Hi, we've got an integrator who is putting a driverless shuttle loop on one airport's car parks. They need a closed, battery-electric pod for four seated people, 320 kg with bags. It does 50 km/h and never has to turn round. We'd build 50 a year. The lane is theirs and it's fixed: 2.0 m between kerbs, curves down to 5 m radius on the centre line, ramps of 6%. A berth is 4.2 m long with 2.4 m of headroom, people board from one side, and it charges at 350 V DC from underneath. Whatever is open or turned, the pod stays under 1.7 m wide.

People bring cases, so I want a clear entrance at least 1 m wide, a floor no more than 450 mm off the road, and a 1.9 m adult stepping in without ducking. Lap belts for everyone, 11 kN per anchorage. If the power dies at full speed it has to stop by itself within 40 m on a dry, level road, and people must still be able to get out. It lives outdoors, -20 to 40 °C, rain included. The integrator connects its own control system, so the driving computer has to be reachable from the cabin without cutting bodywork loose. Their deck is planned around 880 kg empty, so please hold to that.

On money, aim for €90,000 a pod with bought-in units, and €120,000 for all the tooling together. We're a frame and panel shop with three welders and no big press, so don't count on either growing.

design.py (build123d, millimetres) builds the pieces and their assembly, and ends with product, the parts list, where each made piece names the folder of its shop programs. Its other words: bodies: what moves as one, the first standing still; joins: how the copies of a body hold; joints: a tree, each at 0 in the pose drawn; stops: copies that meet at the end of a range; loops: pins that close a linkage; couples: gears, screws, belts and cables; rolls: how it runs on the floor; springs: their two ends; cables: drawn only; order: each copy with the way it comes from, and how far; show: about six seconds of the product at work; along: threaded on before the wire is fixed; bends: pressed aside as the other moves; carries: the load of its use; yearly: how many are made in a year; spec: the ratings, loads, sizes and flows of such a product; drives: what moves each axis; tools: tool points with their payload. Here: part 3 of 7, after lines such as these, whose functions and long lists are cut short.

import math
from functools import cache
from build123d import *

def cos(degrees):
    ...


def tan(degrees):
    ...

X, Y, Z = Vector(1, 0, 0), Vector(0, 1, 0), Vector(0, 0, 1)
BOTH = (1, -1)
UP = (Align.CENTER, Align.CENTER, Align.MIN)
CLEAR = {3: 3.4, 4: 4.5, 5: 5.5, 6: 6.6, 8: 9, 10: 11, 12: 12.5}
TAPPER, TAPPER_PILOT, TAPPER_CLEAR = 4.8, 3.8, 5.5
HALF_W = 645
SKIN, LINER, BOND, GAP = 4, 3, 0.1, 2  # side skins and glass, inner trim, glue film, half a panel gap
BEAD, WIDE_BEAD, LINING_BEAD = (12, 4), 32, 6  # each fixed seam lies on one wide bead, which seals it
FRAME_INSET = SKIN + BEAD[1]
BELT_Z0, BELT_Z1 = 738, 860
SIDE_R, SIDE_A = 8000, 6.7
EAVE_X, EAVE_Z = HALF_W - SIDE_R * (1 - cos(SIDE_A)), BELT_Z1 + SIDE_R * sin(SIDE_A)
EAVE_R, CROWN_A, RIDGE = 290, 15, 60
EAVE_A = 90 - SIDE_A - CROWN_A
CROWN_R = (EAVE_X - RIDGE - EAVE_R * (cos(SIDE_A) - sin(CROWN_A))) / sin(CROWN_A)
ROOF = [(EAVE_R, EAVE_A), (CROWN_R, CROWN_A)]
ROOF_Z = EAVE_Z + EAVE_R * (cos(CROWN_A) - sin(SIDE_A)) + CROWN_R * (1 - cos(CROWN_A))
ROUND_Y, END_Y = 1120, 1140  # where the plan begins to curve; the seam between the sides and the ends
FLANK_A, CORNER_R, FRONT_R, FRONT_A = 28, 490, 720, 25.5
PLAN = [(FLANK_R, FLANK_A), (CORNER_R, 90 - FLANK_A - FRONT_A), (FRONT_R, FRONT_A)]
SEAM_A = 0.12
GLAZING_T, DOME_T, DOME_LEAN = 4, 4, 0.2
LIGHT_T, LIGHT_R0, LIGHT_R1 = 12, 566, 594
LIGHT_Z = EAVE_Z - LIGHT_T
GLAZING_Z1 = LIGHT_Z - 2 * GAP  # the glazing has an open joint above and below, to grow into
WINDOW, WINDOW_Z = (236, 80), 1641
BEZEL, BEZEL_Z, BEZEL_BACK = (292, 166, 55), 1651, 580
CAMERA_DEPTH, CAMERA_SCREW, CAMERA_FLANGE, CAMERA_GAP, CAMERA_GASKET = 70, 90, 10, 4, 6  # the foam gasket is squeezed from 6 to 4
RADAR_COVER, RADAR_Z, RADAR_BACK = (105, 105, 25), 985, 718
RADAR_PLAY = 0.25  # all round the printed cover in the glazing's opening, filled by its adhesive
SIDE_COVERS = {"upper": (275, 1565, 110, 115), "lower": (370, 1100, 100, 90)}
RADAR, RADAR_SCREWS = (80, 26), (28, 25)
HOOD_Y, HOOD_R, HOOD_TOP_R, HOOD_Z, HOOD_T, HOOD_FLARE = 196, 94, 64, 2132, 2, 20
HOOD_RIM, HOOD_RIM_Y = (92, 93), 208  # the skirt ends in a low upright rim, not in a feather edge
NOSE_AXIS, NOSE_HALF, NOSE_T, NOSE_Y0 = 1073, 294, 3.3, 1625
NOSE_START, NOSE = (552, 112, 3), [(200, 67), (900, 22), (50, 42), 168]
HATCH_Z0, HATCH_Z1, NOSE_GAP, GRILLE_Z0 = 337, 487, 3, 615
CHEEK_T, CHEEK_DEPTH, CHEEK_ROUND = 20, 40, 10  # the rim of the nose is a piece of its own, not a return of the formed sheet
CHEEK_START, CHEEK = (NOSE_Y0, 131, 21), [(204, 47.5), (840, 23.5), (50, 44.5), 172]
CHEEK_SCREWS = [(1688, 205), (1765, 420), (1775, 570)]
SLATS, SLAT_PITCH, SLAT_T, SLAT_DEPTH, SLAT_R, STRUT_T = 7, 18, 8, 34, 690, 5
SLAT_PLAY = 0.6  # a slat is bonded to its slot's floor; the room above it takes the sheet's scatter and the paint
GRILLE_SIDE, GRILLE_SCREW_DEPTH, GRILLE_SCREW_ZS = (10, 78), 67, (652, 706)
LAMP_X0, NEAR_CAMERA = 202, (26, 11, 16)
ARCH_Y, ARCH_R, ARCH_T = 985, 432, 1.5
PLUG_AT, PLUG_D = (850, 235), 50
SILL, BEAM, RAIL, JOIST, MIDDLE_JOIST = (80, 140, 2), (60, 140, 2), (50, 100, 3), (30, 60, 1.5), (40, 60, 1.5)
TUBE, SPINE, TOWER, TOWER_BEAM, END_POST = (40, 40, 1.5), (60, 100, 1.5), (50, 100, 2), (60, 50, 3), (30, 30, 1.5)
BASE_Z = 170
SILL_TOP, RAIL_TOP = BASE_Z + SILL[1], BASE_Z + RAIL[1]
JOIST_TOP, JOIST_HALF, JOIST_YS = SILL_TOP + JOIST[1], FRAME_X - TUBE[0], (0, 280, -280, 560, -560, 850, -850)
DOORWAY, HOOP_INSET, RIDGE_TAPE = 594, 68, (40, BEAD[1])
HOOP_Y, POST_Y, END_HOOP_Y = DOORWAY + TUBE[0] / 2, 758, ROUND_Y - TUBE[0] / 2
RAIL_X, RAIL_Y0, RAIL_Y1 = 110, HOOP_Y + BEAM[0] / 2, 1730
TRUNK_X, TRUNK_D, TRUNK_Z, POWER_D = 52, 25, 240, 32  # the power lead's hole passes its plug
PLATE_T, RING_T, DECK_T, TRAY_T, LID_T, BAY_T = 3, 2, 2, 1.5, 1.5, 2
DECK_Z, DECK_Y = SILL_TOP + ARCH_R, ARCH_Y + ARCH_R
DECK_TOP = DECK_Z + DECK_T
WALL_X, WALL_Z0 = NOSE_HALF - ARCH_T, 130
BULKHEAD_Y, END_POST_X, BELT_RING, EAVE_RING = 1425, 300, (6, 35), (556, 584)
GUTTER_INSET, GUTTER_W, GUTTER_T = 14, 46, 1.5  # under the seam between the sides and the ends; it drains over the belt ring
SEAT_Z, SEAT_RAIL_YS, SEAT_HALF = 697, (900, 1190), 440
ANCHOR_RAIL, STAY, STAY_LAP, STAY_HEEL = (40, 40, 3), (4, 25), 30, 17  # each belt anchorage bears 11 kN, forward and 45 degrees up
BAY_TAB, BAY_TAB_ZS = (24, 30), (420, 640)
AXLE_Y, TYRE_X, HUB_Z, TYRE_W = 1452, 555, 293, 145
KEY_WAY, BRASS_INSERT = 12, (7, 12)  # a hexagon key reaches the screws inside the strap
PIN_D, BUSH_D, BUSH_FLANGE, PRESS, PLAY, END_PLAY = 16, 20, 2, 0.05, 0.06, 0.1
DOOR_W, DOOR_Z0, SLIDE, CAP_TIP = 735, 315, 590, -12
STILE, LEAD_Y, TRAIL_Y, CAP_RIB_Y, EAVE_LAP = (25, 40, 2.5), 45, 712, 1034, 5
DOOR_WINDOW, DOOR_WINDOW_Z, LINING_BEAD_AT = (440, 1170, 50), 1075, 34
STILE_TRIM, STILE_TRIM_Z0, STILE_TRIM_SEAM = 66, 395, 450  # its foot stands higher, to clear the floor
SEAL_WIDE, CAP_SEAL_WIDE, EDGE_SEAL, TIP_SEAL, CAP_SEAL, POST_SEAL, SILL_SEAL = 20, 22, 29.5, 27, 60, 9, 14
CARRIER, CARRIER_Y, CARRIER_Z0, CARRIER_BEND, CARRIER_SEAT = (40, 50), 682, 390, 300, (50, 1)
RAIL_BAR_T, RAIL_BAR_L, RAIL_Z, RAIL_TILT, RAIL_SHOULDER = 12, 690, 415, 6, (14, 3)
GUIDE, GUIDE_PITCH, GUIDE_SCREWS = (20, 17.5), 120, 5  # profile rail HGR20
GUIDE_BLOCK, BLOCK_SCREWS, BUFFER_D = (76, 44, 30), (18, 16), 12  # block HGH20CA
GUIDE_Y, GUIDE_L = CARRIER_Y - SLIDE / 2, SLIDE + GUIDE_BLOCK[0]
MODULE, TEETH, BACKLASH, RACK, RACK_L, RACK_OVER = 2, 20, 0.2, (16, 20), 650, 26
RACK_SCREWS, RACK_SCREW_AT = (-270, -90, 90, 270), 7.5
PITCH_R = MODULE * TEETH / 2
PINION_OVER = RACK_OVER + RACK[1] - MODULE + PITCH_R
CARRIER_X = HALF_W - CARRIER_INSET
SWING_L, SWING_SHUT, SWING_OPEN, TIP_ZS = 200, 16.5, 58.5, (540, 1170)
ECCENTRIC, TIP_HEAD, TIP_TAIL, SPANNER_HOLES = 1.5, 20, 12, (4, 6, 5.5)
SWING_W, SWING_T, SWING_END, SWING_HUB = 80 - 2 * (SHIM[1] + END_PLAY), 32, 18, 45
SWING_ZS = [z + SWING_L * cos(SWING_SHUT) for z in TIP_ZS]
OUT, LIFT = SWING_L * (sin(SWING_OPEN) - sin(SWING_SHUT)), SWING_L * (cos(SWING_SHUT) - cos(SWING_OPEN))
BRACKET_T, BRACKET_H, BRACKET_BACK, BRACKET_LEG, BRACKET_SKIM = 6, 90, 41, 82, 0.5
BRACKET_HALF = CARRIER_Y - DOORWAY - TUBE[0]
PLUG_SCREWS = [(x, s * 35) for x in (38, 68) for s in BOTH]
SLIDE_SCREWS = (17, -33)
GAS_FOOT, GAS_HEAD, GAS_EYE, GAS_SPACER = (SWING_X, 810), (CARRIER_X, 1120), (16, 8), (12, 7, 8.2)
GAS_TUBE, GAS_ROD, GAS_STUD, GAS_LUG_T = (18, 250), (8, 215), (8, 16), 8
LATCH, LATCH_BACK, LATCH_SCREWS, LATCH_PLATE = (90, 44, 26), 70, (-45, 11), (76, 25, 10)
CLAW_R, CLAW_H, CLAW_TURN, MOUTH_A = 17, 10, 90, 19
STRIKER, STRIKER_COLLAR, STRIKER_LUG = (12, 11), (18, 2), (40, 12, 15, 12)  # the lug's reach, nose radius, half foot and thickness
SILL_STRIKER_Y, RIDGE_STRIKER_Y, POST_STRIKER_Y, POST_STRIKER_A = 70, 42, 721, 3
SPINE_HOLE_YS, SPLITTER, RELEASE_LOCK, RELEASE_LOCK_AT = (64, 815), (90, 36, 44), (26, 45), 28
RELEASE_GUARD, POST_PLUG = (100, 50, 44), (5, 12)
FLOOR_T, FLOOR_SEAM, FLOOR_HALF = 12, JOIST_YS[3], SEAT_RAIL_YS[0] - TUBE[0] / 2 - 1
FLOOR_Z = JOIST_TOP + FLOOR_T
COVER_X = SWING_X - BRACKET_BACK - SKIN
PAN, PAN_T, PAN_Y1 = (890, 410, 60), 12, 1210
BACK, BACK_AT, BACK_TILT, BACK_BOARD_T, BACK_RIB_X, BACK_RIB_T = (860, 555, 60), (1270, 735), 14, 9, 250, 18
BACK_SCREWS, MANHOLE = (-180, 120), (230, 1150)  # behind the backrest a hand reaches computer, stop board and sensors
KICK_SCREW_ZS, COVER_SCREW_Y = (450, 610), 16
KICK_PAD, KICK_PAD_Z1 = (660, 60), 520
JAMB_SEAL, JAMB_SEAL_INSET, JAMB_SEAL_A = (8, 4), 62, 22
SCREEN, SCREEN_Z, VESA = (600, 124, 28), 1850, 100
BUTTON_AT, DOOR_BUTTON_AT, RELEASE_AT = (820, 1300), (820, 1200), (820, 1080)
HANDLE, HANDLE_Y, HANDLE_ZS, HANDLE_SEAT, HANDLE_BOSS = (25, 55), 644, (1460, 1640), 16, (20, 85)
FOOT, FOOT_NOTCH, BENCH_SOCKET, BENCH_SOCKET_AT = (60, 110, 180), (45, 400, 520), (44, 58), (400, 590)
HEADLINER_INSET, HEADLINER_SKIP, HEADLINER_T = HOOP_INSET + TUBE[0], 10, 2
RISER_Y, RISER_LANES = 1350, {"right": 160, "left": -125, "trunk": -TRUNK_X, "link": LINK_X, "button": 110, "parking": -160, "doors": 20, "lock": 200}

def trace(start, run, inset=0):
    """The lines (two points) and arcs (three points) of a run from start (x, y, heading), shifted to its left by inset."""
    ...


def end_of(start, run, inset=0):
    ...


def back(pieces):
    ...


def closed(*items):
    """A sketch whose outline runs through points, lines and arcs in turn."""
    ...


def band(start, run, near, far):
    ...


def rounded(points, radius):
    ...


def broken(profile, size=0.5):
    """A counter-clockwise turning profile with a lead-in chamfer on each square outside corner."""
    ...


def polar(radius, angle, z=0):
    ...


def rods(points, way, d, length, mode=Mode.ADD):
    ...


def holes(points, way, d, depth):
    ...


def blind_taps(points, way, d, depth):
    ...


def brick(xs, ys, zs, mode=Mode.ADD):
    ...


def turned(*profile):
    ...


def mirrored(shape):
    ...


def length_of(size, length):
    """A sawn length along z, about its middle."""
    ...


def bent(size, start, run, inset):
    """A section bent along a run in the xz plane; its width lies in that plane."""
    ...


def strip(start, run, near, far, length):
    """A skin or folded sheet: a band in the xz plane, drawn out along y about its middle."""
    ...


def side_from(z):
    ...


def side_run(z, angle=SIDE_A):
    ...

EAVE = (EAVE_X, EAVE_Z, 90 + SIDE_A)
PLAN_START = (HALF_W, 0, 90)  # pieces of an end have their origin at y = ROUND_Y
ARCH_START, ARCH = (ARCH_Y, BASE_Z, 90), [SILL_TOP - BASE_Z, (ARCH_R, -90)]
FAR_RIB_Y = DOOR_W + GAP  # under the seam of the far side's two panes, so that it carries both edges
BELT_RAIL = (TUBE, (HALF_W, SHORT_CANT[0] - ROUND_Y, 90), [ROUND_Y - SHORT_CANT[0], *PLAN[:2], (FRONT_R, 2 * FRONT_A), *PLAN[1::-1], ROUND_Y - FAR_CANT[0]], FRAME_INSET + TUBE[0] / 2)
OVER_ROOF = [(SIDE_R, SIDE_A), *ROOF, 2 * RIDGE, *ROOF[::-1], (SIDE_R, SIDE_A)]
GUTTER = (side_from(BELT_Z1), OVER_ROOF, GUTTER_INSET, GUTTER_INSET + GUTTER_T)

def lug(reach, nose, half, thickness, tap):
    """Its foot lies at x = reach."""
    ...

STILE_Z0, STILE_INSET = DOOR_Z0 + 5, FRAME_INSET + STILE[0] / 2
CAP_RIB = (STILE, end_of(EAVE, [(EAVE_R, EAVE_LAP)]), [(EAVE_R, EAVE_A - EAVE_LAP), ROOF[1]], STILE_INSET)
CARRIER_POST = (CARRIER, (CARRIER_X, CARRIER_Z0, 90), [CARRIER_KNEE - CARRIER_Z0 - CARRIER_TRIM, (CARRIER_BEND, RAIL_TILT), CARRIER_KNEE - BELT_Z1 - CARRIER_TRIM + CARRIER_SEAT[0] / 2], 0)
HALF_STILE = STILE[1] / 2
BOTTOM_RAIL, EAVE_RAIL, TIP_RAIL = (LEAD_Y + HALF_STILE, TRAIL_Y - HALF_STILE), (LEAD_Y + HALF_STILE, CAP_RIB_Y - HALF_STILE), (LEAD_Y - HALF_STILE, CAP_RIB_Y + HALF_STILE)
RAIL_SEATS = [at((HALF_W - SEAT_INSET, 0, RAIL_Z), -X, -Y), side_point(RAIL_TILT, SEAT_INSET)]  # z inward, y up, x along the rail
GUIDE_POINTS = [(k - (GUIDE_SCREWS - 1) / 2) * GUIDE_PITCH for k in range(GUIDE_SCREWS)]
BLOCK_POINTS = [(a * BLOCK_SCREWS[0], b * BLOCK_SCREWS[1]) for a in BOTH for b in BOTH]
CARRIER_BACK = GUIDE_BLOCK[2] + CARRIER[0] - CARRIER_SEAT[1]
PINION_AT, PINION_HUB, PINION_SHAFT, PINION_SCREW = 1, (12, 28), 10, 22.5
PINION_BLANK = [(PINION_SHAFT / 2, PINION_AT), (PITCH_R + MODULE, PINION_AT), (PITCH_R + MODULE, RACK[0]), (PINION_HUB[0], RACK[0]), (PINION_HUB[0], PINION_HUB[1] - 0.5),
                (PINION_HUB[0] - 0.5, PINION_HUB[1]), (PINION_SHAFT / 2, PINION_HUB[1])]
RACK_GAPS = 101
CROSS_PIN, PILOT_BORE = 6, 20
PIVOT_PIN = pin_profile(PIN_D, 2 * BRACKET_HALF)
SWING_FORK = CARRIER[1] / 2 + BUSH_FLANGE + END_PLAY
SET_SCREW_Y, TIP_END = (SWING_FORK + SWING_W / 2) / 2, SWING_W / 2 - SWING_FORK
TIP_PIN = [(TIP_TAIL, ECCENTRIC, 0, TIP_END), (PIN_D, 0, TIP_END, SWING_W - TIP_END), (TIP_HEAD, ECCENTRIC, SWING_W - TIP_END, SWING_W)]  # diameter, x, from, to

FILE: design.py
def make_door_rack():
    """Along x, teeth toward +y, back on y = 0, seat on z = 0; a gap lies in the middle."""
    pitch, line = math.pi * MODULE, RACK[1] - MODULE
    top, root = (pitch / 4 + BACKLASH / 2 + h * MODULE * tan(20) for h in (1, -1.25))
    gaps = [(x + k * pitch, y) for k in range(RACK_GAPS // 2, -RACK_GAPS // 2, -1) for x, y in ((top, RACK[1]), (root, line - 1.25 * MODULE), (-root, line - 1.25 * MODULE), (-top, RACK[1]))]
    with BuildPart() as part:
        extrude(closed((-RACK_L / 2, 0), (RACK_L / 2, 0), (RACK_L / 2, RACK[1]), *gaps, (-RACK_L / 2, RACK[1])), RACK[0])
        holes([(u, RACK_SCREW_AT, 0) for u in RACK_SCREWS], Z, CLEAR[5], RACK[0])
    return part.part


def make_door_pinion():
    """Involute teeth, one of them on +x."""
    base, tip, root = PITCH_R * cos(20), PITCH_R + MODULE, PITCH_R - 1.25 * MODULE

    def half_angle(r):
        a = math.acos(base / max(r, base))
        return math.degrees((math.pi * MODULE / 2 - BACKLASH) / (2 * PITCH_R) + tan(20) - math.radians(20) - math.tan(a) + a)

    outline = []
    for k in range(TEETH):
        middle = 360 * k / TEETH
        rise, fall = ([polar(r, middle + s * half_angle(r))[:2] for r in (root, base, PITCH_R + 0.3, tip)] for s in (-1, 1))
        outline += [rise[0], rise[1:], fall[:0:-1], fall[0]]
    with BuildPart() as part:
        extrude(Plane.XY.offset(PINION_AT) * closed(*outline), RACK[0] - PINION_AT)
        revolve(Plane.XZ * closed((0, RACK[0]), *PINION_BLANK[3:6], (0, PINION_HUB[1])), Axis.Z)
        holes([(0, 0, 0)], Z, PINION_SHAFT, PINION_HUB[1])
        holes([(PINION_HUB[0], 0, PINION_SCREW)], -X, 5, PINION_HUB[0])
    return part.part


def make_carrier_post():
    with BuildPart() as part:
        add(bent(*CARRIER_POST))
        for seat in RAIL_SEATS:
            with Locations(seat):
                Box(2 * CARRIER[1], CARRIER_SEAT[0] + 0.2, 2 * GUIDE_BLOCK[2], mode=Mode.SUBTRACT)
            holes([(seat * Pos(u, v, GUIDE_BLOCK[2])).position for u, v in BLOCK_POINTS], Plane(seat).z_dir, CLEAR[5], CARRIER[0])
        inner = CARRIER_X - CARRIER[0] / 2
        holes([(inner, 0, RAIL_Z + PINION_OVER)], X, PILOT_BORE, CARRIER[0])
        blind_taps([(inner, s * SLIDE_SCREWS[0], RAIL_Z + PINION_OVER + SLIDE_SCREWS[1]) for s in BOTH], X, 5, 12)
        holes([(CARRIER_X, -CARRIER[1] / 2, z) for z in TIP_ZS], Y, BUSH_D, CARRIER[1])
        for s in BOTH:
            blind_taps([(GAS_HEAD[0], s * CARRIER[1] / 2, GAS_HEAD[1])], -s * Y, 6, 13)
    return part.part


def make_swing_arm():
    """Along x from its pivot, the y axis; its fork takes the carrier post."""
    half = [(SWING_HUB, SWING_FORK), (SWING_L + SWING_END, SWING_FORK), (SWING_L + SWING_END, SWING_W / 2), (-SWING_END, SWING_W / 2)]
    with BuildPart() as part:
        with BuildSketch(Plane.XY.offset(-SWING_T / 2)) as sketch:
            add(closed(*half, *[(x, -y) for x, y in half[::-1]]))
            fillet(sketch.vertices().filter_by_position(Axis.X, 0, SWING_L), 9)
            fillet(sketch.vertices().filter_by(lambda v: not 0 < v.X < SWING_L), 2)
        extrude(amount=SWING_T)
        holes([(0, -SWING_W / 2, 0)], Y, PIN_D + 0.02, SWING_W)
        for d, s in zip((TIP_HEAD, TIP_TAIL), BOTH):
            holes([(SWING_L, 0, 0)], s * Y, d + 0.02, SWING_W / 2)
        holes([(0, 0, -SWING_T / 2)], Z, CROSS_PIN - 0.03, SWING_T)
        holes([(SWING_L, SET_SCREW_Y, -SWING_T / 2)], Z, 6, SWING_T / 2)
    return part.part


def make_tip_pin():
    """The carrier post turns on its middle, the z axis. A pin spanner turns it in the arm, and a set screw on its head locks it."""
    d, depth, reach = SPANNER_HOLES
    with BuildPart() as part:
        for across, x, low, high in TIP_PIN:
            rods([(x, 0, low)], Z, across, high - low)
        chamfer(part.edges().group_by(Axis.Z)[0] + part.edges().group_by(Axis.Z)[-1], 0.5)
        holes([(ECCENTRIC, s * reach, SWING_W) for s in BOTH], -Z, d, depth)
    return part.part


def make_pivot_pin():
    with BuildPart() as part:
        revolve(Plane.XZ * closed(*PIVOT_PIN), Axis.Z)
        holes([(-PIN_D, 0, BRACKET_HALF)], X, CROSS_PIN + 0.02, 2 * PIN_D)
    return part.part


def guide_section(grow):
    w, h = GUIDE[0] / 2 + grow, GUIDE[1] + grow
    half = [(w, 0), (w, 6 + grow), (w - 2, 8 + grow), (w - 2, 11 - grow), (w, 13 - grow), (w, h)]
    return Plane.YZ * closed(*half, *[(-x, y) for x, y in half[::-1]])


def make_guide_rail():
    with BuildPart() as part:
        extrude(guide_section(0), GUIDE_L / 2, both=True)
        holes([(u, 0, 0) for u in GUIDE_POINTS], Z, 6, GUIDE[1])
        holes([(u, 0, 9) for u in GUIDE_POINTS], Z, 9.5, GUIDE[1])
    return part.part


def make_guide_block():
    length, width, top = GUIDE_BLOCK
    with BuildPart() as part:
        brick((-length / 2, length / 2), (-width / 2, width / 2), (4.6, top))
        extrude(guide_section(0.04), length, both=True, mode=Mode.SUBTRACT)
        holes([(u, v, top) for u, v in BLOCK_POINTS], -Z, 5, 7)
    return part.part


def make_door_buffer():
    return turned((0, -8), (2.5, -8), (2.5, 0), (BUFFER_D / 2, 0), (BUFFER_D / 2, 25), (0, 25))


def make_slide_motor():
    """Bevel gearmotor, which a hand can turn back; face on z = 0, pilot toward -z."""
    with BuildPart() as part:
        brick((-24, 24), (SLIDE_SCREWS[1] - 8, 24), (0, 5))
        brick((-24, 24), (-24, 24), (0, 44))
        rods([(0, 24, 24)], Y, 40, 105)
        rods([(0, 0, 0)], -Z, PILOT_BORE - 0.1, 20)
        holes([(0, 0, -20)], Z, PINION_SHAFT + 0.05, 50)
        holes([(s * SLIDE_SCREWS[0], SLIDE_SCREWS[1], 0) for s in BOTH], Z, CLEAR[5], 5)
    return part.part


def make_slide_motor_shaft():
    with BuildPart() as part:
        rods([(0, 0, PINION_AT - CARRIER_BACK)], Z, PINION_SHAFT - 0.02, CARRIER_BACK + 28)
        brick((4, 6), (-5, 5), (-CARRIER_BACK, PINION_HUB[1] - CARRIER_BACK), Mode.SUBTRACT)
    return part.part


def make_plug_motor():
    """Two-stage worm gearmotor with a dog clutch on its output, flange on z = 0."""
    with BuildPart() as part:
        brick((-24, BRACKET_LEG - 4), (-BRACKET_H / 2, BRACKET_H / 2), (0, 8))
        rods([(0, 0, 8)], Z, 80, 62)
        rods([(-8, 30, 42)], Y, 56, 160)
        holes([(0, 0, 0)], Z, PIN_D + 0.05, 60)
        holes([(x, y, 0) for x, y in PLUG_SCREWS], Z, CLEAR[6], 8)
    return part.part


def make_plug_motor_shaft():
    with BuildPart() as part:
        rods([(0, 0, -2 * BRACKET_HALF)], Z, PIN_D, 2 * BRACKET_HALF + 58)
        holes([(-PIN_D, 0, -BRACKET_HALF)], X, CROSS_PIN + 0.02, 2 * PIN_D)
    return part.part


def make_striker_lug():
    return lug(*STRIKER_LUG, 10)

def make_striker():
    """Its collar lies on z = 0."""
    with BuildPart() as part:
        rods([(0, 0, 0)], -Z, 10, STRIKER_LUG[3])
        hexagon(STRIKER_COLLAR[0] - 2, 0, STRIKER_COLLAR[1])
        rods([(0, 0, 0)], Z, *STRIKER)
    return part.part


def make_latch():
    """Stands on its plate, z = 0; the seated striker is the z axis."""
    length, width, height = LATCH
    with BuildPart() as part:
        with BuildSketch(), Locations((length / 2 - LATCH_BACK, 0)):
            RectangleRounded(length, width, 4)
        extrude(amount=height)
        holes([(0, 0, 6)], Z, 2 * CLAW_R + 0.1, height)
        holes([(LATCH_SCREWS[0], s * LATCH_SCREWS[1], 0) for s in BOTH], Z, CLEAR[8], height)
    return part.part


def make_latch_claw():
    """Open, its mouth faces +x; a quarter turn shuts it behind the striker."""
    mouth = STRIKER[0] + 1
    with BuildPart() as part:
        rods([(0, 0, 6.05)], Z, 2 * CLAW_R, LATCH[2] + CLAW_H - 6.05)
        holes([(0, 0, LATCH[2])], Z, mouth, CLAW_H)
        extrude(Plane.XY.offset(LATCH[2]) * closed((0, -mouth / 2), (CLAW_R, -mouth / 2 - 2), (CLAW_R, mouth / 2 + 2), (0, mouth / 2)), CLAW_H, mode=Mode.SUBTRACT)
    return part.part


GAS_WAY = Vector(GAS_HEAD[0] + OUT - GAS_FOOT[0], 0, GAS_HEAD[1] + LIFT - GAS_FOOT[1])


def gas_eye(z):
    rods([(0, -GAS_EYE[1] / 2, z)], Y, *GAS_EYE)
    holes([(0, -GAS_EYE[1] / 2, z)], Y, GAS_STUD[0] + 0.1, GAS_EYE[1])


def make_gas_spring_rod():
    """Along z from the lower eye."""
    with BuildPart() as part:
        rods([(0, 0, 6)], Z, GAS_ROD[0] - 0.2, 6)
        rods([(0, 0, 12)], Z, GAS_ROD[0], GAS_ROD[1] - 12)
        gas_eye(0)
    return part.part


def make_gas_spring_tube():
    top, (d, length) = GAS_WAY.length, GAS_TUBE
    with BuildPart() as part:
        rods([(0, 0, top - 6)], -Z, GAS_ROD[0] - 0.2, 10)
        rods([(0, 0, top - 16)], -Z, d, length)
        holes([(0, 0, top - 16 - length)], Z, GAS_ROD[0] + 0.1, length - 20)
        gas_eye(top)
    return part.part


def make_release_knob():
    """Flush with the skin, z = 0: a push pops it out, and a pull frees the door."""
    neck = FRAME_INSET + SILL[0] + 12
    return turned((0, -neck), (11, -neck), (11, -FRAME_INSET), (PLUG_D / 2, -FRAME_INSET), (PLUG_D / 2, 0), (0, 0))


def make_release_handle():
    with BuildPart() as part:
        revolve(Plane.XZ * closed((0, -40), (11, -40), (11, 0), (15, 0), (15, 4), (5, 4), (5, 30), (0, 30)), Axis.Z)
        rods([(-35, 0, 32)], X, 16, 70)
        with BuildSketch():
            RectangleRounded(*RELEASE_GUARD[:2], 12)
        extrude(amount=4)
    return part.part


def make_release_guard():
    """A sealed cap on the handle's base plate: it must be torn off before the handle can be pulled."""
    length, width, height = RELEASE_GUARD
    with BuildPart() as part:
        for wall, mode in ((0, Mode.ADD), (2, Mode.SUBTRACT)):
            with BuildSketch(Plane.XY.offset(4)):
                RectangleRounded(length - 2 * wall, width - 2 * wall, 12 - wall)
            extrude(amount=height - wall, mode=mode)
        fillet(part.edges().group_by(Axis.Z)[-1], 4)
    return part.part


def make_release_splitter():
    """Screws onto the tail of the release handle, behind the pillar cover."""
    with BuildPart() as part:
        with BuildSketch():
            RectangleRounded(*SPLITTER[:2], 4)
        extrude(amount=SPLITTER[2])
        holes([(0, 0, 0)], Z, 22, SPLITTER[2] - 4)
    return part.part


def make_post_plug():
    """Shuts the door post's top, z = 0; the cap's eave seal closes on its head."""
    with BuildPart() as part:
        with BuildSketch():
            RectangleRounded(*TUBE[:2], 1.5 * TUBE[2])
        extrude(amount=POST_PLUG[0])
        with BuildSketch():
            RectangleRounded(*[size - 2 * TUBE[2] - 2 * BOND for size in TUBE[:2]], TUBE[2])
        extrude(amount=-POST_PLUG[1])
    return part.part


def below_eave(length):
    return SIDE_A - math.degrees(length / (SIDE_R - SKIN))


GLASS_A, SEAL_FOOT_A = SIDE_A - 0.02, 0.5
SKIN_BAND, BEAD_BAND = (0, SKIN), (SKIN, FRAME_INSET)
LINING_BAND, LINER_BAND = (SKIN + LINING_BEAD, SKIN + LINING_BEAD + LINER), (SKIN + BOND, SKIN + BOND + HEADLINER_T)
SEAL_BAND, CAP_SEAL_BAND = (SKIN, SKIN + SEAL_WIDE), (SKIN, SKIN + CAP_SEAL)
TIP_SEAL_END, POST_FACE = STILE[1] + TIP_SEAL, POST_Y - TUBE[0] / 2
LINER_Y = (EAVE_RAIL[0] + 1, EAVE_RAIL[1] - 1)
EAVE_SEAL_Y = (TRAIL_Y + HALF_STILE, CAP_RIB_Y + HALF_STILE)
LINER_SKIP, LINING_Z0 = EAVE_LAP + 10, STILE_Z0 + STILE[1] + 2

# Skins as (start, run, near, far)
DOOR_CAP = (EAVE, ROOF + [RIDGE - CAP_TIP], *SKIN_BAND)
DOOR_LINING = (side_from(LINING_Z0), side_run(LINING_Z0, below_eave(HALF_STILE + 2)), *LINING_BAND)
CAP_LINER = (end_of(EAVE, [(EAVE_R, LINER_SKIP)]), [(EAVE_R, EAVE_A - LINER_SKIP), (CROWN_R, CROWN_A - 0.1)], *LINER_BAND)


def make_door_glass():
    return strip(side_from(DOOR_Z0), side_run(DOOR_Z0, GLASS_A), *SKIN_BAND, DOOR_W - GAP)


def door_window(grow=0):
    with BuildSketch(Plane.YZ) as sketch, Locations((0, DOOR_WINDOW_Z)):
        RectangleRounded(DOOR_WINDOW[0] + 2 * grow, DOOR_WINDOW[1] + 2 * grow, DOOR_WINDOW[2] + grow)
    return sketch.sketch


def make_door_lining():
    with BuildPart() as part:
        add(strip(*DOOR_LINING, BOTTOM_RAIL[1] - BOTTOM_RAIL[0] - 2))
        extrude(door_window(), HALF_W, mode=Mode.SUBTRACT)
    return part.part


def make_lining_bead():
    """Runs round the window, and is thick enough to take up the 2 mm by which each end of the lining outgrows the glass."""
    with BuildPart() as part:
        add(strip(*DOOR_LINING[:2], SKIN, LINING_BAND[0], DOOR_W))
        extrude(door_window(LINING_BEAD_AT + BEAD[0]), HALF_W, mode=Mode.INTERSECT)
        extrude(door_window(LINING_BEAD_AT), HALF_W, mode=Mode.SUBTRACT)
    return part.part


def make_door_cap():
    return strip(*DOOR_CAP, END_Y - 2 * GAP)


def make_cap_liner():
    return strip(*CAP_LINER, LINER_Y[1] - LINER_Y[0])


def make_edge_seal():
    return strip(side_from(STILE_Z0), side_run(STILE_Z0) + ROOF + [TIP_SEAL_END], *SEAL_BAND, EDGE_SEAL)


def make_cap_end_seal():
    return strip(end_of(EAVE, [(EAVE_R, SEAL_FOOT_A)]), [(EAVE_R, EAVE_A - SEAL_FOOT_A), ROOF[1], TIP_SEAL_END], *CAP_SEAL_BAND, CAP_SEAL_WIDE)


def make_cap_tip_seal():
    return strip((RIDGE - STILE[1], ROOF_Z, 180), [TIP_SEAL], *SEAL_BAND, TIP_RAIL[1] - TIP_RAIL[0])


def make_cap_eave_seal():
    return strip(end_of(EAVE, [(EAVE_R, SEAL_FOOT_A)]), [(EAVE_R, EAVE_LAP - SEAL_FOOT_A)], *CAP_SEAL_BAND, EAVE_SEAL_Y[1] - EAVE_SEAL_Y[0])


def make_post_seal():
    return strip(side_from(SILL_TOP + SILL_SEAL), side_run(SILL_TOP + SILL_SEAL) + [(EAVE_R, SEAL_FOOT_A)], STILE_INSET - SEAL_WIDE / 2, STILE_INSET + SEAL_WIDE / 2, POST_SEAL)


def make_sill_seal():
    return length_of((SEAL_WIDE, SILL_SEAL), 2 * POST_FACE)


def stile_cover(z, run):
    """Sketched in x and z."""
    with BuildPart() as part:
        extrude(band(side_from(z), run, FRAME_INSET + STILE[0] + BOND, STILE_TRIM), SKIN, dir=Z)
    return part.part


def make_stile_trim():
    """Covers the ends of the door's rails, and runs on under the cap's leading edge as far as the ridge striker."""
    return stile_cover(STILE_TRIM_SEAM, side_run(STILE_TRIM_SEAM) + [ROOF[0], (CROWN_R, CROWN_A - 2)])


def make_stile_trim_foot():
    return stile_cover(STILE_TRIM_Z0, [STILE_TRIM_SEAM - GAP - STILE_TRIM_Z0])


# ======================================================================== skins
QUARTER_Y = (DOOR_W + 2 * GAP, END_Y - GAP)
WELL_Y = (DOORWAY, ROUND_Y)
WELL_INSET = FRAME_INSET + TUBE[0] + BOND
PANEL_Z1 = BELT_Z1 - 2 * GAP
FAR_ROOF = (EAVE, ROOF + [RIDGE + CAP_TIP - 2 * GAP], *SKIN_BAND)
WELL_LAP = 0.2  # degrees of the side, behind the cant rail
ROOF_WELL = (end_of(side_from(BELT_Z1), [(SIDE_R, SIDE_A - WELL_LAP)]), [(SIDE_R, WELL_LAP), *ROOF, RIDGE], WELL_INSET, WELL_INSET + HEADLINER_T)
SIDE_PANEL = ((HALF_W, QUARTER_Y[0], 90), [ROUND_Y - QUARTER_Y[0], PLAN[0], (CORNER_R, PLAN[1][1] - 1.5 * SEAM_A)], *SKIN_BAND)
BELT_FRONT = (end_of(PLAN_START, [*PLAN[:2], (FRONT_R, SEAM_A)]), [(FRONT_R, 2 * (FRONT_A - SEAM_A))], *SKIN_BAND)


def make_quarter_glass():
    return strip(side_from(BELT_Z1), [(SIDE_R, GLASS_A)], *SKIN_BAND, QUARTER_Y[1] - QUARTER_Y[0])


def make_far_roof():
    """The far side is fixed, and repeats the door side shut"""
    return strip(*FAR_ROOF, END_Y - 2 * GAP)


# Beads meet end to side, and so make a closed ring behind each skin. Straight ones as (from, to) along y
HOOP_BEAD_Y = (END_HOOP_Y - BEAD[0] / 2, END_HOOP_Y + BEAD[0] / 2)
LONG_BEAD, SHORT_BEAD = (WIDE_BEAD / 2, FAR_RIB_Y - WIDE_BEAD / 2), (FAR_RIB_Y + WIDE_BEAD / 2, HOOP_BEAD_Y[0])
WAIST_BEAD, POST_BEAD_Y = (SHORT_BEAD[0], ROUND_Y), SHORT_BEAD[0] - BEAD[0] / 2
BOTTOM_BEAD, TOP_BEAD = (LEAD_Y + BEAD[0] / 2, TRAIL_Y - BEAD[0] / 2), (TIP_RAIL[0], EAVE_SEAL_Y[0])
HOOP_BEAD_A = math.degrees((WIDE_BEAD / 2 - GAP) / (SIDE_R - SKIN))
HOOP_BEAD_START = end_of(side_from(BELT_Z1), [(SIDE_R, HOOP_BEAD_A)])
SILL_BEAD_ZS, BELT_BEAD_Z, ARCH_BEAD, SKIRT_BEAD, SKIRT_LAP = (BASE_Z + 20, SILL_TOP - 20), DECK_TOP + (TUBE[1] - BEAD[0]) / 2, 20, 10, 1
BEAD_FOOT = SILL_BEAD_ZS[1] + BEAD[0] / 2


def make_ridge_tape():
    return length_of(RIDGE_TAPE, 2 * HOOP_BEAD_Y[1])


def make_rib_bead():
    return strip(side_from(BEAD_FOOT), side_run(BEAD_FOOT) + ROOF, *BEAD_BAND, WIDE_BEAD)


def upright_bead(z):
    return strip(side_from(z), side_run(z, below_eave(WIDE_BEAD / 2)), *BEAD_BAND, BEAD[0])


def make_hoop_bead():
    return strip(HOOP_BEAD_START, [(SIDE_R, GLASS_A - HOOP_BEAD_A)], *BEAD_BAND, BEAD[0])


def make_far_hoop_bead():
    return strip(HOOP_BEAD_START, [(SIDE_R, SIDE_A - HOOP_BEAD_A), *ROOF], *BEAD_BAND, BEAD[0])


def make_cap_bead():
    return strip(*CAP_RIB[1:3], *BEAD_BAND, BEAD[0])


def make_belt_bead():
    """Runs along the belt rail, and down the rim of both wheel arches to the sills."""
    reach = ROUND_Y - SHORT_BEAD[0]
    with BuildSketch(Plane.YZ) as side:
        add(band((ARCH_Y - ROUND_Y, BEAD_FOOT, 90), [SILL_TOP - BEAD_FOOT, ARCH[1]], ARCH_T, ARCH_T + ARCH_BEAD))
        with Locations((0, BELT_BEAD_Z + BEAD[0] / 2)):
            Rectangle(2 * ROUND_Y, BEAD[0])
    with BuildPart() as part:
        extrude(band((HALF_W, -reach, 90), [reach, *BELT_RAIL[2][1:-1], reach], *BEAD_BAND), BELT_Z1, dir=Z)
        extrude(side.sketch, HALF_W, both=True, mode=Mode.INTERSECT)
    return part.part


def make_skirt_bead():
    """Gunned from inside: a fillet between the belt's panels and the belt ring, and a strip behind each of their two seams."""
    top, low = BELT_Z1 - RING_T, BELT_BEAD_Z + BEAD[0]
    seam = end_of(PLAN_START, [PLAN[0], (CORNER_R, PLAN[1][1] - SKIRT_LAP)])
    with BuildPart() as part:
        extrude(Plane.XY.offset(low) * band(seam, [(CORNER_R, SKIRT_LAP), (FRONT_R, SKIRT_LAP)], *BEAD_BAND), top - low, dir=Z)
        mirror(about=Plane.YZ)
        extrude(Plane.XY.offset(top) * band(PLAN_START, BELT_RAIL[2][1:-1], SKIN, SKIN + SKIRT_BEAD), SKIRT_BEAD, dir=-Z)
    return part.part


def straight_bead(span, width=BEAD[0]):
    return length_of((BEAD[1], width), span[1] - span[0])


def make_roof_well():
    """The sunken roof under a shut door cap"""
    return strip(*ROOF_WELL, WELL_Y[1] - WELL_Y[0])


def make_rocker():
    with BuildPart() as part:
        Box(2 * DOOR_W, DOOR_Z0 - 2 * GAP - BASE_Z, SKIN, align=(Align.CENTER, Align.MIN, Align.MIN))
    return part.part


def make_side_panel_right():
    """The belt band's corner, which runs down behind the wheel as the arch's rim."""
    arch = trace(ARCH_START, [ARCH[0], (BELT_Z0 - SILL_TOP, -90)])
    with BuildPart() as part:
        extrude(Plane.XY.offset(BASE_Z) * band(*SIDE_PANEL), PANEL_Z1 - BASE_Z, dir=Z)
        extrude(Plane.YZ * closed((ARCH_Y, 0), *arch, (2000, BELT_Z0), (2000, 0)), HALF_W + 1, dir=X, mode=Mode.SUBTRACT)
        holes([(HALF_W + 1, *PLUG_AT)], -X, PLUG_D + 2, 10)
    return part.part


def make_side_panel_left():
    return mirrored(make_side_panel_right())


def make_sill_plug():
    with BuildPart() as part:
        Cylinder(PLUG_D / 2, FRAME_INSET, align=UP)
    return part.part


def make_belt_front():
    with BuildPart() as part:
        extrude(band(*BELT_FRONT), PANEL_Z1 - BELT_Z0, dir=Z)
    return part.part


def glazing_section(z, inset):
    """A level section from side to side. The belt's plan becomes the dome's circle as the side leans in."""
    lean = (SIDE_R - math.sqrt(SIDE_R ** 2 - (z - BELT_Z1) ** 2)) / (HALF_W - EAVE_X)
    flank, corner, front = ((r + (EAVE_X - r) * lean, angle) for r, angle in PLAN)
    return trace((HALF_W - lean * (HALF_W - EAVE_X), 0, 90), [flank, corner, (front[0], 2 * front[1]), corner, flank], inset)


@cache
def glazing_skin(near, far=None, z0=BELT_Z1, z1=GLAZING_Z1):
    """The end's surface between two insets, or all that lies inside the first."""
    levels = [z0 + (z1 - z0) * k / 4 for k in range(5)]
    with BuildPart() as part:
        loft([Plane.XY.offset(z) * closed(*glazing_section(z, near), *(back(glazing_section(z, far)) if far else [])) for z in levels])
    return part.part


END_CUT = END_Y + GAP - ROUND_Y


def front_patch(size, z, y=END_CUT, grow=0):
    """A rounded rectangle that faces the end, from y on."""
    with BuildSketch(Plane.XZ.offset(-y)) as sketch, Locations((0, z)):
        RectangleRounded(size[0] + 2 * grow, size[1] + 2 * grow, size[2] + grow)
    return sketch.sketch


def make_end_glazing():
    with BuildPart() as part:
        add(glazing_skin(0, GLAZING_T))
        brick((-700, 700), (END_CUT, 800), (0, HOOD_Z), Mode.INTERSECT)
        for size, z in ((BEZEL, BEZEL_Z), (RADAR_COVER, RADAR_Z)):
            extrude(front_patch(size, z, 400), 400, dir=Y, mode=Mode.SUBTRACT)
    return part.part


SEAM_BEAD_Y = (END_CUT + 4, GUTTER_W)


def make_glazing_bead():
    """Runs round the glazing's edge: on the belt flange, the gutter and the eave flange."""
    with BuildPart() as part:
        extrude(Plane.XY.offset(BELT_Z1) * band(PLAN_START, [*PLAN, *PLAN[::-1]], 0, FRAME_INSET), BEAD[0], dir=Z)
        extrude(Plane.XY.offset(GLAZING_Z1) * band((EAVE_RING[1], 0, 90), [(EAVE_RING[1], 180)], -30, 0), BEAD[0], dir=-Z)
        with Locations((0, sum(SEAM_BEAD_Y) / 2, 0)):
            add(strip(side_from(BELT_Z1), OVER_ROOF, 0, GUTTER_INSET, SEAM_BEAD_Y[1] - SEAM_BEAD_Y[0]))
        brick((-700, 700), (SEAM_BEAD_Y[0], 800), (0, GLAZING_Z1), Mode.INTERSECT)
        add(glazing_skin(GLAZING_T, None, BELT_Z1 - BEAD[0], GLAZING_Z1 + BEAD[0]), mode=Mode.INTERSECT)
    return part.part


def window_slot(y, grow):
    with BuildSketch(Plane.XZ.offset(-y)) as sketch, Locations((0, WINDOW_Z)):
        SlotOverall(WINDOW[0] + 2 * grow, WINDOW[1] + 2 * grow)
    return sketch.sketch


def make_sensor_bezel():
    with BuildPart() as part:
        extrude(front_patch(BEZEL, BEZEL_Z, BEZEL_BACK, -BOND), 200, dir=Y)
        add(glazing_skin(2), mode=Mode.SUBTRACT)
        extrude(window_slot(BEZEL_BACK, 2), 40, dir=Y)
        extrude(window_slot(BEZEL_BACK, CAMERA_FLANGE), LINER, dir=Y)
        loft([window_slot(BEZEL_BACK + 25, 1.2), window_slot(BEZEL_BACK + 85, 21.2)])
        add(glazing_skin(-1), mode=Mode.INTERSECT)
        extrude(window_slot(BEZEL_BACK, 0), 200, dir=Y, mode=Mode.SUBTRACT)
        loft([window_slot(BEZEL_BACK + 25, -1), window_slot(BEZEL_BACK + 85, 19)], mode=Mode.SUBTRACT)
    return part.part


def make_camera_unit():
    """Its window lies on z = 0."""
    with BuildPart() as part:
        with BuildSketch():
            SlotOverall(*[size + 2 * CAMERA_FLANGE for size in WINDOW])
        extrude(amount=-4)
        brick((-110, 110), (-40, 40), (-CAMERA_DEPTH, 0))
        rods([(x, 0, 0) for x in (-75, -25)], Z, 30, 10)
        brick((15, 90), (-22, 22), (0, 6))
        holes([(s * CAMERA_SCREW, 0, -CAMERA_DEPTH) for s in BOTH], Z, 6, 12)
    return part.part


def make_camera_gasket():
    with BuildPart() as part:
        with BuildSketch():
            SlotOverall(*[size + 2 * CAMERA_FLANGE - 1 for size in WINDOW])
            SlotOverall(*[size + 1 for size in WINDOW], mode=Mode.SUBTRACT)
        extrude(amount=CAMERA_GASKET)
    return part.part


def make_radar_cover():
    with BuildPart() as part:
        extrude(front_patch(RADAR_COVER, RADAR_Z, RADAR_BACK, -RADAR_PLAY), 100, dir=Y)
        add(glazing_skin(-1), mode=Mode.INTERSECT)
    return part.part


RADAR_POINTS = [(-RADAR_SCREWS[0], s * RADAR_SCREWS[1], -RADAR[1]) for s in BOTH]


def make_radar():
    with BuildPart() as part:
        with BuildSketch():
            RectangleRounded(RADAR[0], RADAR[0], 12)
        extrude(amount=-RADAR[1])
        holes(RADAR_POINTS, Z, 5, 12)
    return part.part


def side_cover(y, z, width, height):
    with BuildPart() as part:
        with BuildSketch(Plane.YZ), Locations((y, z)):
            RectangleRounded(width, height, 22)
        extrude(amount=-HALF_W - 10)
        add(glazing_skin(-2, -BOND), mode=Mode.INTERSECT)
    return part.part


def make_upper_sensor_cover():
    return side_cover(*SIDE_COVERS["upper"])


def make_lower_sensor_cover():
    return side_cover(*SIDE_COVERS["lower"])


def half_ring(r0, r1, thickness):
    with BuildPart() as part:
        extrude(band((r1, 0, 90), [(r1, 180)], 0, r1 - r0), thickness)
        brick((-700, 700), (END_CUT, 800), (0, thickness), Mode.INTERSECT)
    return part.part


GUIDE_NOTCH, LED_W = EAVE_X - GUTTER_INSET + 3, 4


def make_light_guide():
    with BuildPart() as part:
        add(half_ring(LIGHT_R0, LIGHT_R1, LIGHT_T))
        brick((-GUIDE_NOTCH, GUIDE_NOTCH), (0, GUTTER_W + 1), (0, LIGHT_T), Mode.SUBTRACT)
    return part.part


def make_guide_bead():
    """Light guide and LED strip float on it over the eave ring, clear of the glazing's edge. At each end it fills the joint between guide and gutter."""
    outer = EAVE_RING[1] + 2
    with BuildPart() as part:
        extrude(Plane.XY.offset(GLAZING_Z1) * band((outer, 0, 90), [(outer, 180)], 0, outer - LIGHT_R0 + LED_W), LIGHT_Z - GLAZING_Z1, dir=Z)
        for s in BOTH:
            brick((s * (GUIDE_NOTCH - 6), s * GUIDE_NOTCH), (0, GUTTER_W + 1), (LIGHT_Z, EAVE_Z))
        add(strip(*GUTTER[:3], 3 * GUTTER_INSET, 2 * GUTTER_W), mode=Mode.SUBTRACT)
        brick((-700, 700), (SEAM_BEAD_Y[0], 800), (0, HOOD_Z), Mode.INTERSECT)
    return part.part


def make_led_strip():
    return half_ring(LIGHT_R0 - LED_W, LIGHT_R0 - BOND, LIGHT_T - 2)


@cache
def dome_body(inset):
    """The roof's section turned about z and leant back toward the middle of the pod."""
    edge = trace(EAVE, ROOF, inset)
    (r, z), top, low = edge[0][0], edge[-1][-1][1], EAVE_Z - 30
    whole = turned((0, low), (r + (z - low) * tan(SIDE_A), low), *edge, (0, top)).solid().rotate(Axis.Z, -90)
    return whole.transform_geometry(Matrix([[1, 0, 0, 0], [0, 1, -DOME_LEAN, DOME_LEAN * EAVE_Z - 0.08 * max(inset, 0)], [0, 0, 1, 0]]))


def make_roof_dome():
    with BuildPart() as part:
        add(dome_body(0))
        brick((-700, 700), (END_CUT, 800), (EAVE_Z + BOND, HOOD_Z), Mode.INTERSECT)
        add(dome_body(DOME_T), mode=Mode.SUBTRACT)
        holes([(0, HOOD_Y, HOOD_Z)], -Z, 12, 150)
    return part.part


def make_dome_bead():
    """Runs over the gutter, and as a fillet round the dome's foot."""
    with BuildPart() as part:
        with Locations((0, sum(SEAM_BEAD_Y) / 2, 0)):
            add(strip(side_from(BELT_Z1), OVER_ROOF, 0, GUTTER_INSET, SEAM_BEAD_Y[1] - SEAM_BEAD_Y[0]))
        extrude(Plane.XY.offset(EAVE_Z) * band((LIGHT_R1, 0, 90), [(LIGHT_R1, 180)], 0, LIGHT_R1 - EAVE_X + GUTTER_INSET - 1), BEAD[0], dir=Z)
        brick((-700, 700), (SEAM_BEAD_Y[0], 800), (EAVE_Z, HOOD_Z), Mode.INTERSECT)
        add(dome_body(DOME_T), mode=Mode.INTERSECT)
    return part.part


def hood_body(inset, flare):
    foot, top = ROOF_Z - 45, HOOD_Z - inset
    with BuildPart() as part:
        revolve(Plane.XZ * closed((0, foot), (HOOD_R + flare - inset, foot), (HOOD_R - 18 - inset, ROOF_Z + 5), (HOOD_TOP_R - inset, top), (0, top)), Axis.Z)
        fillet(part.edges().filter_by(GeomType.CIRCLE).group_by(Axis.Z)[-1], 28 - inset)
    return part.part


def make_antenna_hood():
    """Its skirt thickens inward to a wide foot, which is bonded to the dome"""
    with BuildPart() as part:
        with Locations((0, HOOD_Y, 0)):
            add(hood_body(0, HOOD_FLARE))
            add(hood_body(HOOD_T, 0), mode=Mode.SUBTRACT)
        with BuildSketch(), Locations((0, HOOD_RIM_Y)):
            Ellipse(*HOOD_RIM)
        extrude(amount=2 * HOOD_Z, mode=Mode.INTERSECT)
        add(dome_body(-BOND), mode=Mode.SUBTRACT)
    return part.part


def make_antenna():
    return turned(*broken([(0, -22), (38, -22), (38, 0), (0, 0)], 2))


def nose_band(z0, z1, half=NOSE_HALF - BOND, depths=(0, NOSE_T)):
    """The nose's profile swung about an upright axis, which is the origin of its pieces."""
    with BuildPart() as part:
        revolve(Plane.XZ * band(NOSE_START, NOSE, *depths), Axis.Z, 180)
        brick((-half, half), (NOSE_Y0 - NOSE_AXIS, 900), (z0, z1), Mode.INTERSECT)
    return part.part


def make_nose_chin():
    return nose_band(0, HATCH_Z0 - NOSE_GAP)


def make_nose_hatch():
    """It doesn't open by itself: the whole nose comes off with six screws"""
    return nose_band(HATCH_Z0, HATCH_Z1, NOSE_HALF - NOSE_GAP)


def make_hatch_bead():
    """Lies behind the seam round the hatch"""
    lap = BEAD[0] / 2
    with BuildPart() as part:
        add(nose_band(HATCH_Z0 - NOSE_GAP - lap, HATCH_Z1 + NOSE_GAP + lap, NOSE_HALF, (NOSE_T, NOSE_T + BEAD[1])))
        brick((NOSE_GAP + lap - NOSE_HALF, NOSE_HALF - NOSE_GAP - lap), (0, 900), (HATCH_Z0 + lap, HATCH_Z1 - lap), Mode.SUBTRACT)
    return part.part


def make_nose_brow():
    return nose_band(HATCH_Z1 + NOSE_GAP, GRILLE_Z0)


def make_nose_cheek_right():
    """The white rim of the nose. Sketched in y and z, with its outer side up."""
    front = trace(CHEEK_START, CHEEK)
    with BuildPart() as part:
        extrude(band(CHEEK_START, CHEEK, 0, CHEEK_DEPTH), CHEEK_T, dir=Z)
        middles = [Vector(*(piece[1] if len(piece) == 3 else ((piece[0][0] + piece[1][0]) / 2, (piece[0][1] + piece[1][1]) / 2)), CHEEK_T) for piece in front]
        fillet([part.edges().sort_by_distance(point)[0] for point in middles], CHEEK_ROUND)
        holes([(y, z, 0) for y, z in CHEEK_SCREWS], Z, TAPPER_CLEAR, CHEEK_T)
        holes([(y, z, CHEEK_T / 2) for y, z in CHEEK_SCREWS], Z, 10, CHEEK_T)
    return part.part


def make_nose_cheek_left():
    return mirrored(make_nose_cheek_right())


def grille_r(z):
    r, knee, heading = end_of(NOSE_START, NOSE[:3])
    return r + (z - knee) / tan(heading)


SLAT_ZS = [GRILLE_Z0 + 6 + k * SLAT_PITCH for k in range(SLATS)]
SLAT_YS = [grille_r(z + SLAT_T / 2) for z in SLAT_ZS]
GRILLE_HALF = WALL_X - BOND
STRUT_X, GRILLE_SIDE_X = LAMP_X0 - STRUT_T / 2, GRILLE_HALF - GRILLE_SIDE[0] / 2
LAMP_ZS, LAMP_DEPTH = (SLAT_ZS[0] + SLAT_T, SLAT_ZS[2]), 42
MARKER_ZS, MARKER_DEPTH = (GRILLE_Z0 + 0.5, SLAT_ZS[0]), 24


def slat_sweep(x):
    return SLAT_R - math.sqrt(SLAT_R ** 2 - x ** 2)


GRILLE_SCREWS = [(NOSE_AXIS - slat_sweep(GRILLE_SIDE_X) + grille_r(z) - GRILLE_SCREW_DEPTH, z) for z in GRILLE_SCREW_ZS]


def slat(half):
    """The middle of its front edge is the origin."""
    front = [(half, -slat_sweep(half)), (0, 0), (-half, -slat_sweep(half))]
    with BuildPart() as part:
        extrude(closed(front, [(x, y - SLAT_DEPTH) for x, y in front[::-1]]), SLAT_T)
    return part.part


def make_grille_slat():
    return slat(GRILLE_HALF)


def make_short_slat():
    return slat(LAMP_X0)


def comb(thickness, reach):
    """Carries the slats. Sketched in y and z."""
    low, high = GRILLE_Z0 + 1, DECK_Z - 1
    with BuildPart() as part:
        extrude(closed(*[(grille_r(z) - depth, z) for z, depth in ((low, reach), (low, 8), (high, 8), (high, reach))]), thickness)
        for y, z in zip(SLAT_YS, SLAT_ZS):
            brick((y - SLAT_DEPTH - 0.3 * thickness, y), (z - BOND, z + SLAT_T + SLAT_PLAY), (0, thickness), Mode.SUBTRACT)
    return part.part


def make_grille_strut():
    return comb(STRUT_T, 58)


def make_grille_side():
    with BuildPart() as part:
        add(comb(*GRILLE_SIDE))
        holes([(grille_r(z) - GRILLE_SCREW_DEPTH, z, 0) for z in GRILLE_SCREW_ZS], Z, TAPPER_PILOT, GRILLE_SIDE[0])
    return part.part


def make_near_camera():
    """Stands on z = 0 and looks toward +y."""
    w, d, h = NEAR_CAMERA
    with BuildPart() as part:
        brick((-w / 2, w / 2), (-d, 0), (0, h))
        rods([(0, 0, h / 2)], Y, 12, 3)
    return part.part


def lamp(zs, reach):
    low, high = zs[0] + BOND, zs[1] - BOND
    with BuildPart() as part:
        revolve(Plane.XZ * closed(*[(grille_r(z) - depth, z) for z, depth in ((low, reach), (low, 4), (high, 4), (high, reach))]), Axis.Z, 90)
        brick((LAMP_X0 + BOND, GRILLE_HALF - GRILLE_SIDE[0] - BOND), (0, 900), (0, BELT_Z1), Mode.INTERSECT)
    return part.part


def make_lamp_right():
    return lamp(LAMP_ZS, LAMP_DEPTH)


def make_lamp_left():
    return mirrored(make_lamp_right())


def make_marker_right():
    return lamp(MARKER_ZS, MARKER_DEPTH)


def make_marker_left():
    return mirrored(make_marker_right())


# ======================================================================== cabin
JAMB_Y = DOORWAY - SKIN
COVER_Z1, KICK_Y = 1795, SEAT_RAIL_YS[0] - TUBE[0] / 2
HEADLINER_START = end_of(EAVE, [(EAVE_R, HEADLINER_SKIP)])
HEADLINER_HALF = [(EAVE_R, EAVE_A - HEADLINER_SKIP), ROOF[1]]
HEADLINER_BAND = (HEADLINER_INSET + BOND, HEADLINER_INSET + BOND + HEADLINER_T)
HEADLINER = (HEADLINER_START, HEADLINER_HALF + [2 * RIDGE] + HEADLINER_HALF[::-1], *HEADLINER_BAND)
CENTRE_HEADLINER = (HEADLINER_START, HEADLINER_HALF + [RIDGE], *HEADLINER_BAND)
VESA_POINTS = [(a * VESA / 2, b * VESA / 2) for a in BOTH for b in BOTH]
FLOOR_OUTLINE = [(1 - JOIST_HALF, FLOOR_SEAM), (COVER_X + SKIN, FLOOR_SEAM), (COVER_X + SKIN, DOORWAY - 1), (JOIST_HALF - 1, DOORWAY - 1)]
FLOOR_END = ((1 - JOIST_HALF, COVER_X + SKIN - 1), (FLOOR_SEAM + 1, FLOOR_HALF))
KICK_X = (2 - JOIST_HALF, COVER_X - 1)
COVER_SCREWS = [(CARRIER_Y + s * COVER_SCREW_Y, z) for s in BOTH for z in SWING_ZS]
BACK_POINTS = [(s * BACK_RIB_X, v) for s in BOTH for v in BACK_SCREWS]
BAY_Y = (SEAT_RAIL_YS[1] + TUBE[0] / 2 + BOND, AXLE_Y - TOWER_BEAM[0] / 2 - BOND)
THRESHOLD, SLEEVE_L = (40, 3), PAN_T + ANCHOR_RAIL[1] - ANCHOR_RAIL[2]
BAY_FRONT = ((ARCH_Y, BASE_Z + 1, 90), [SEAT_Z - 2 * BAY_T - BASE_Z - 1, (BAY_T, -90), SEAT_RAIL_YS[1] - ANCHOR_RAIL[0] / 2 - 1 - ARCH_Y - BAY_T], 0, BAY_T)
BAY_SCREWS = [(s * (WALL_X - BAY_TAB[0] / 2), z) for s in BOTH for z in BAY_TAB_ZS]


def make_floor():
    with BuildPart() as part:
        extrude(rounded(FLOOR_OUTLINE + [(x, -y) for x, y in FLOOR_OUTLINE[::-1]], 8), FLOOR_T)
    return part.part


def make_floor_end():
    with BuildPart() as part:
        with BuildSketch():
            RectangleRounded(*[high - low for low, high in FLOOR_END], 8)
        extrude(amount=FLOOR_T)
    return part.part


def make_threshold():
    return length_of(THRESHOLD, 2 * (JAMB_Y - 1))


def make_step_riser():
    with BuildPart() as part:
        Box(2 * (JAMB_Y - 1), FLOOR_Z - SILL_TOP, LINER, align=(Align.CENTER, Align.MIN, Align.MIN))
        with BuildSketch(), Locations(*[(s * (SILL_STRIKER_Y + 1), 37) for s in BOTH]):  # the strikers go in here
            RectangleRounded(34, 56, 5)
        extrude(amount=LINER, mode=Mode.SUBTRACT)
    return part.part


def make_jamb_trim():
    """Above the seam at the belt line. Sketched in x and z."""
    side = trace(side_from(BELT_Z1), [(SIDE_R, SIDE_A)], HOOP_INSET)
    roof, inner = trace(EAVE, ROOF + [RIDGE - 1], WELL_INSET - 4), trace(EAVE, ROOF + [RIDGE - 1], EAVE_X - COVER_X)
    with BuildPart() as part:
        extrude(closed((COVER_X, BELT_Z1), *side, *roof, *back(inner), (COVER_X, inner[0][0][1] - 20)), SKIN)
    return part.part


def make_jamb_seal():
    return strip(end_of(EAVE, [(EAVE_R, JAMB_SEAL_A)]), [(EAVE_R, EAVE_A - JAMB_SEAL_A), ROOF[1], RIDGE - 1], JAMB_SEAL_INSET, JAMB_SEAL_INSET + JAMB_SEAL[0], JAMB_SEAL[1])

def make_lower_jamb_trim():
    depth, low, high = FOOT_NOTCH
    with BuildPart() as part:
        brick((COVER_X, HALF_W - HOOP_INSET), (FLOOR_Z, BELT_Z1 - GAP), (0, SKIN))
        with BuildSketch(), Locations((HALF_W - HOOP_INSET, (low + high) / 2)):
            RectangleRounded(2 * depth - 12, high - low, depth - 10)
        extrude(amount=SKIN, mode=Mode.SUBTRACT)
    return part.part


def make_pillar_foot():
    """The flare where the pillar meets the floor; its back is x = 0."""
    reach, width, height = FOOT
    with BuildPart() as part:
        for wall, mode in ((0, Mode.ADD), (LINER, Mode.SUBTRACT)):
            flare = [(wall - SKIN, height - wall), (wall - 0.4 * reach, 0.5 * height), (wall - reach, 30)]
            extrude(Plane.XZ * closed((0, 0), (0, height - wall), flare, (wall - reach, 0)), width / 2 - wall, both=True, mode=mode)
    return part.part


def make_grab_handle():
    """Its feet stand on z = 0, along y."""
    (d, height), half = HANDLE, (HANDLE_ZS[1] - HANDLE_ZS[0]) / 2
    with BuildPart() as part:
        with BuildSketch(Plane.YZ) as sketch:
            Rectangle(2 * half + d, height, align=(Align.CENTER, Align.MIN))
            Rectangle(2 * half - d, height - 18, align=(Align.CENTER, Align.MIN), mode=Mode.SUBTRACT)
            fillet(sketch.vertices().filter_by(lambda v: v.Y > 1), 12)
        extrude(amount=d / 2, both=True)
        fillet(part.edges().filter_by(lambda edge: edge.bounding_box().size.X < 1 and edge.bounding_box().max.Z > 1), 6)
        holes([(0, s * half, 0) for s in BOTH], Z, CLEAR[8], height)
        holes([(0, s * half, HANDLE_SEAT) for s in BOTH], Z, 14, height)
    return part.part


def make_bench_socket():
    with BuildPart() as part:
        with BuildSketch():
            RectangleRounded(*BENCH_SOCKET, 14)
        extrude(amount=6)
        rods([(0, 0, 0)], -Z, 22, 30)
        with Locations((0, 0, 6)), GridLocations(0, 16, 1, 2):
            Box(13, 6, 8, mode=Mode.SUBTRACT)
    return part.part


def make_pillar_cover():
    """Sketched in y and z."""
    with BuildPart() as part:
        brick((DOORWAY, KICK_Y - SKIN - 1), (FLOOR_Z, COVER_Z1), (0, SKIN))
        holes([(y, z, 0) for y, z in (BUTTON_AT, DOOR_BUTTON_AT, RELEASE_AT)], Z, 22.5, SKIN)
        holes([(HANDLE_Y, z, 0) for z in HANDLE_ZS], Z, CLEAR[8], SKIN)
        holes([(y, z, 0) for y, z in COVER_SCREWS], Z, CLEAR[4], SKIN)
    return part.part


def make_stop_button():
    """A 22 mm panel switch; the panel's face is z = 0."""
    return turned((0, -40), (11, -40), (11, 0), (15, 0), (15, 4), (10, 4), (10, 16), (20, 18), (20, 24), (12, 29), (0, 30))


def make_door_button():
    return turned((0, -40), (11, -40), (11, 0), (14, 0), (13, 2), (9, 2), (9, 4), (0, 4))


def make_button_nut(d=22):
    return turned((d / 2, 0), (d / 2 + 4, 0), (d / 2 + 4, 6), (d / 2, 6))


def make_kick_panel():
    with BuildPart() as part:
        with BuildSketch():
            RectangleRounded(KICK_X[1] - KICK_X[0], SEAT_Z - FLOOR_Z - 1, 10, align=(Align.CENTER, Align.MIN))
        extrude(amount=SKIN)
        holes([(s * RAIL_X - sum(KICK_X) / 2, z - FLOOR_Z, 0) for s in BOTH for z in KICK_SCREW_ZS], Z, TAPPER_CLEAR, SKIN)
        holes([(BENCH_SOCKET_AT[0] - sum(KICK_X) / 2, BENCH_SOCKET_AT[1] - FLOOR_Z, 0)], Z, 22.5, SKIN)
    return part.part


def make_kick_pad():
    """The raised foot of the kick panel. Sketched in x and z."""
    with BuildPart() as part:
        with BuildSketch() as sketch:
            Rectangle(KICK_PAD[0], KICK_PAD_Z1 - FLOOR_Z, align=(Align.CENTER, Align.MIN))
            fillet(sketch.vertices().group_by(Axis.Y)[-1], KICK_PAD[1])
        extrude(amount=LINER)
        holes([(s * RAIL_X, KICK_SCREW_ZS[0] - FLOOR_Z, 0) for s in BOTH], Z, KEY_WAY, LINER)
    return part.part


def make_bay_cover():
    """With the bay front, it closes the cabin off from the power units under the bench"""
    with BuildPart() as part:
        brick((BOND - WALL_X, WALL_X - BOND), BAY_Y, (0, BAY_T))
        holes([(x, RISER_Y, 0) for x in RISER_LANES.values()], Z, TRUNK_D, BAY_T)
    return part.part
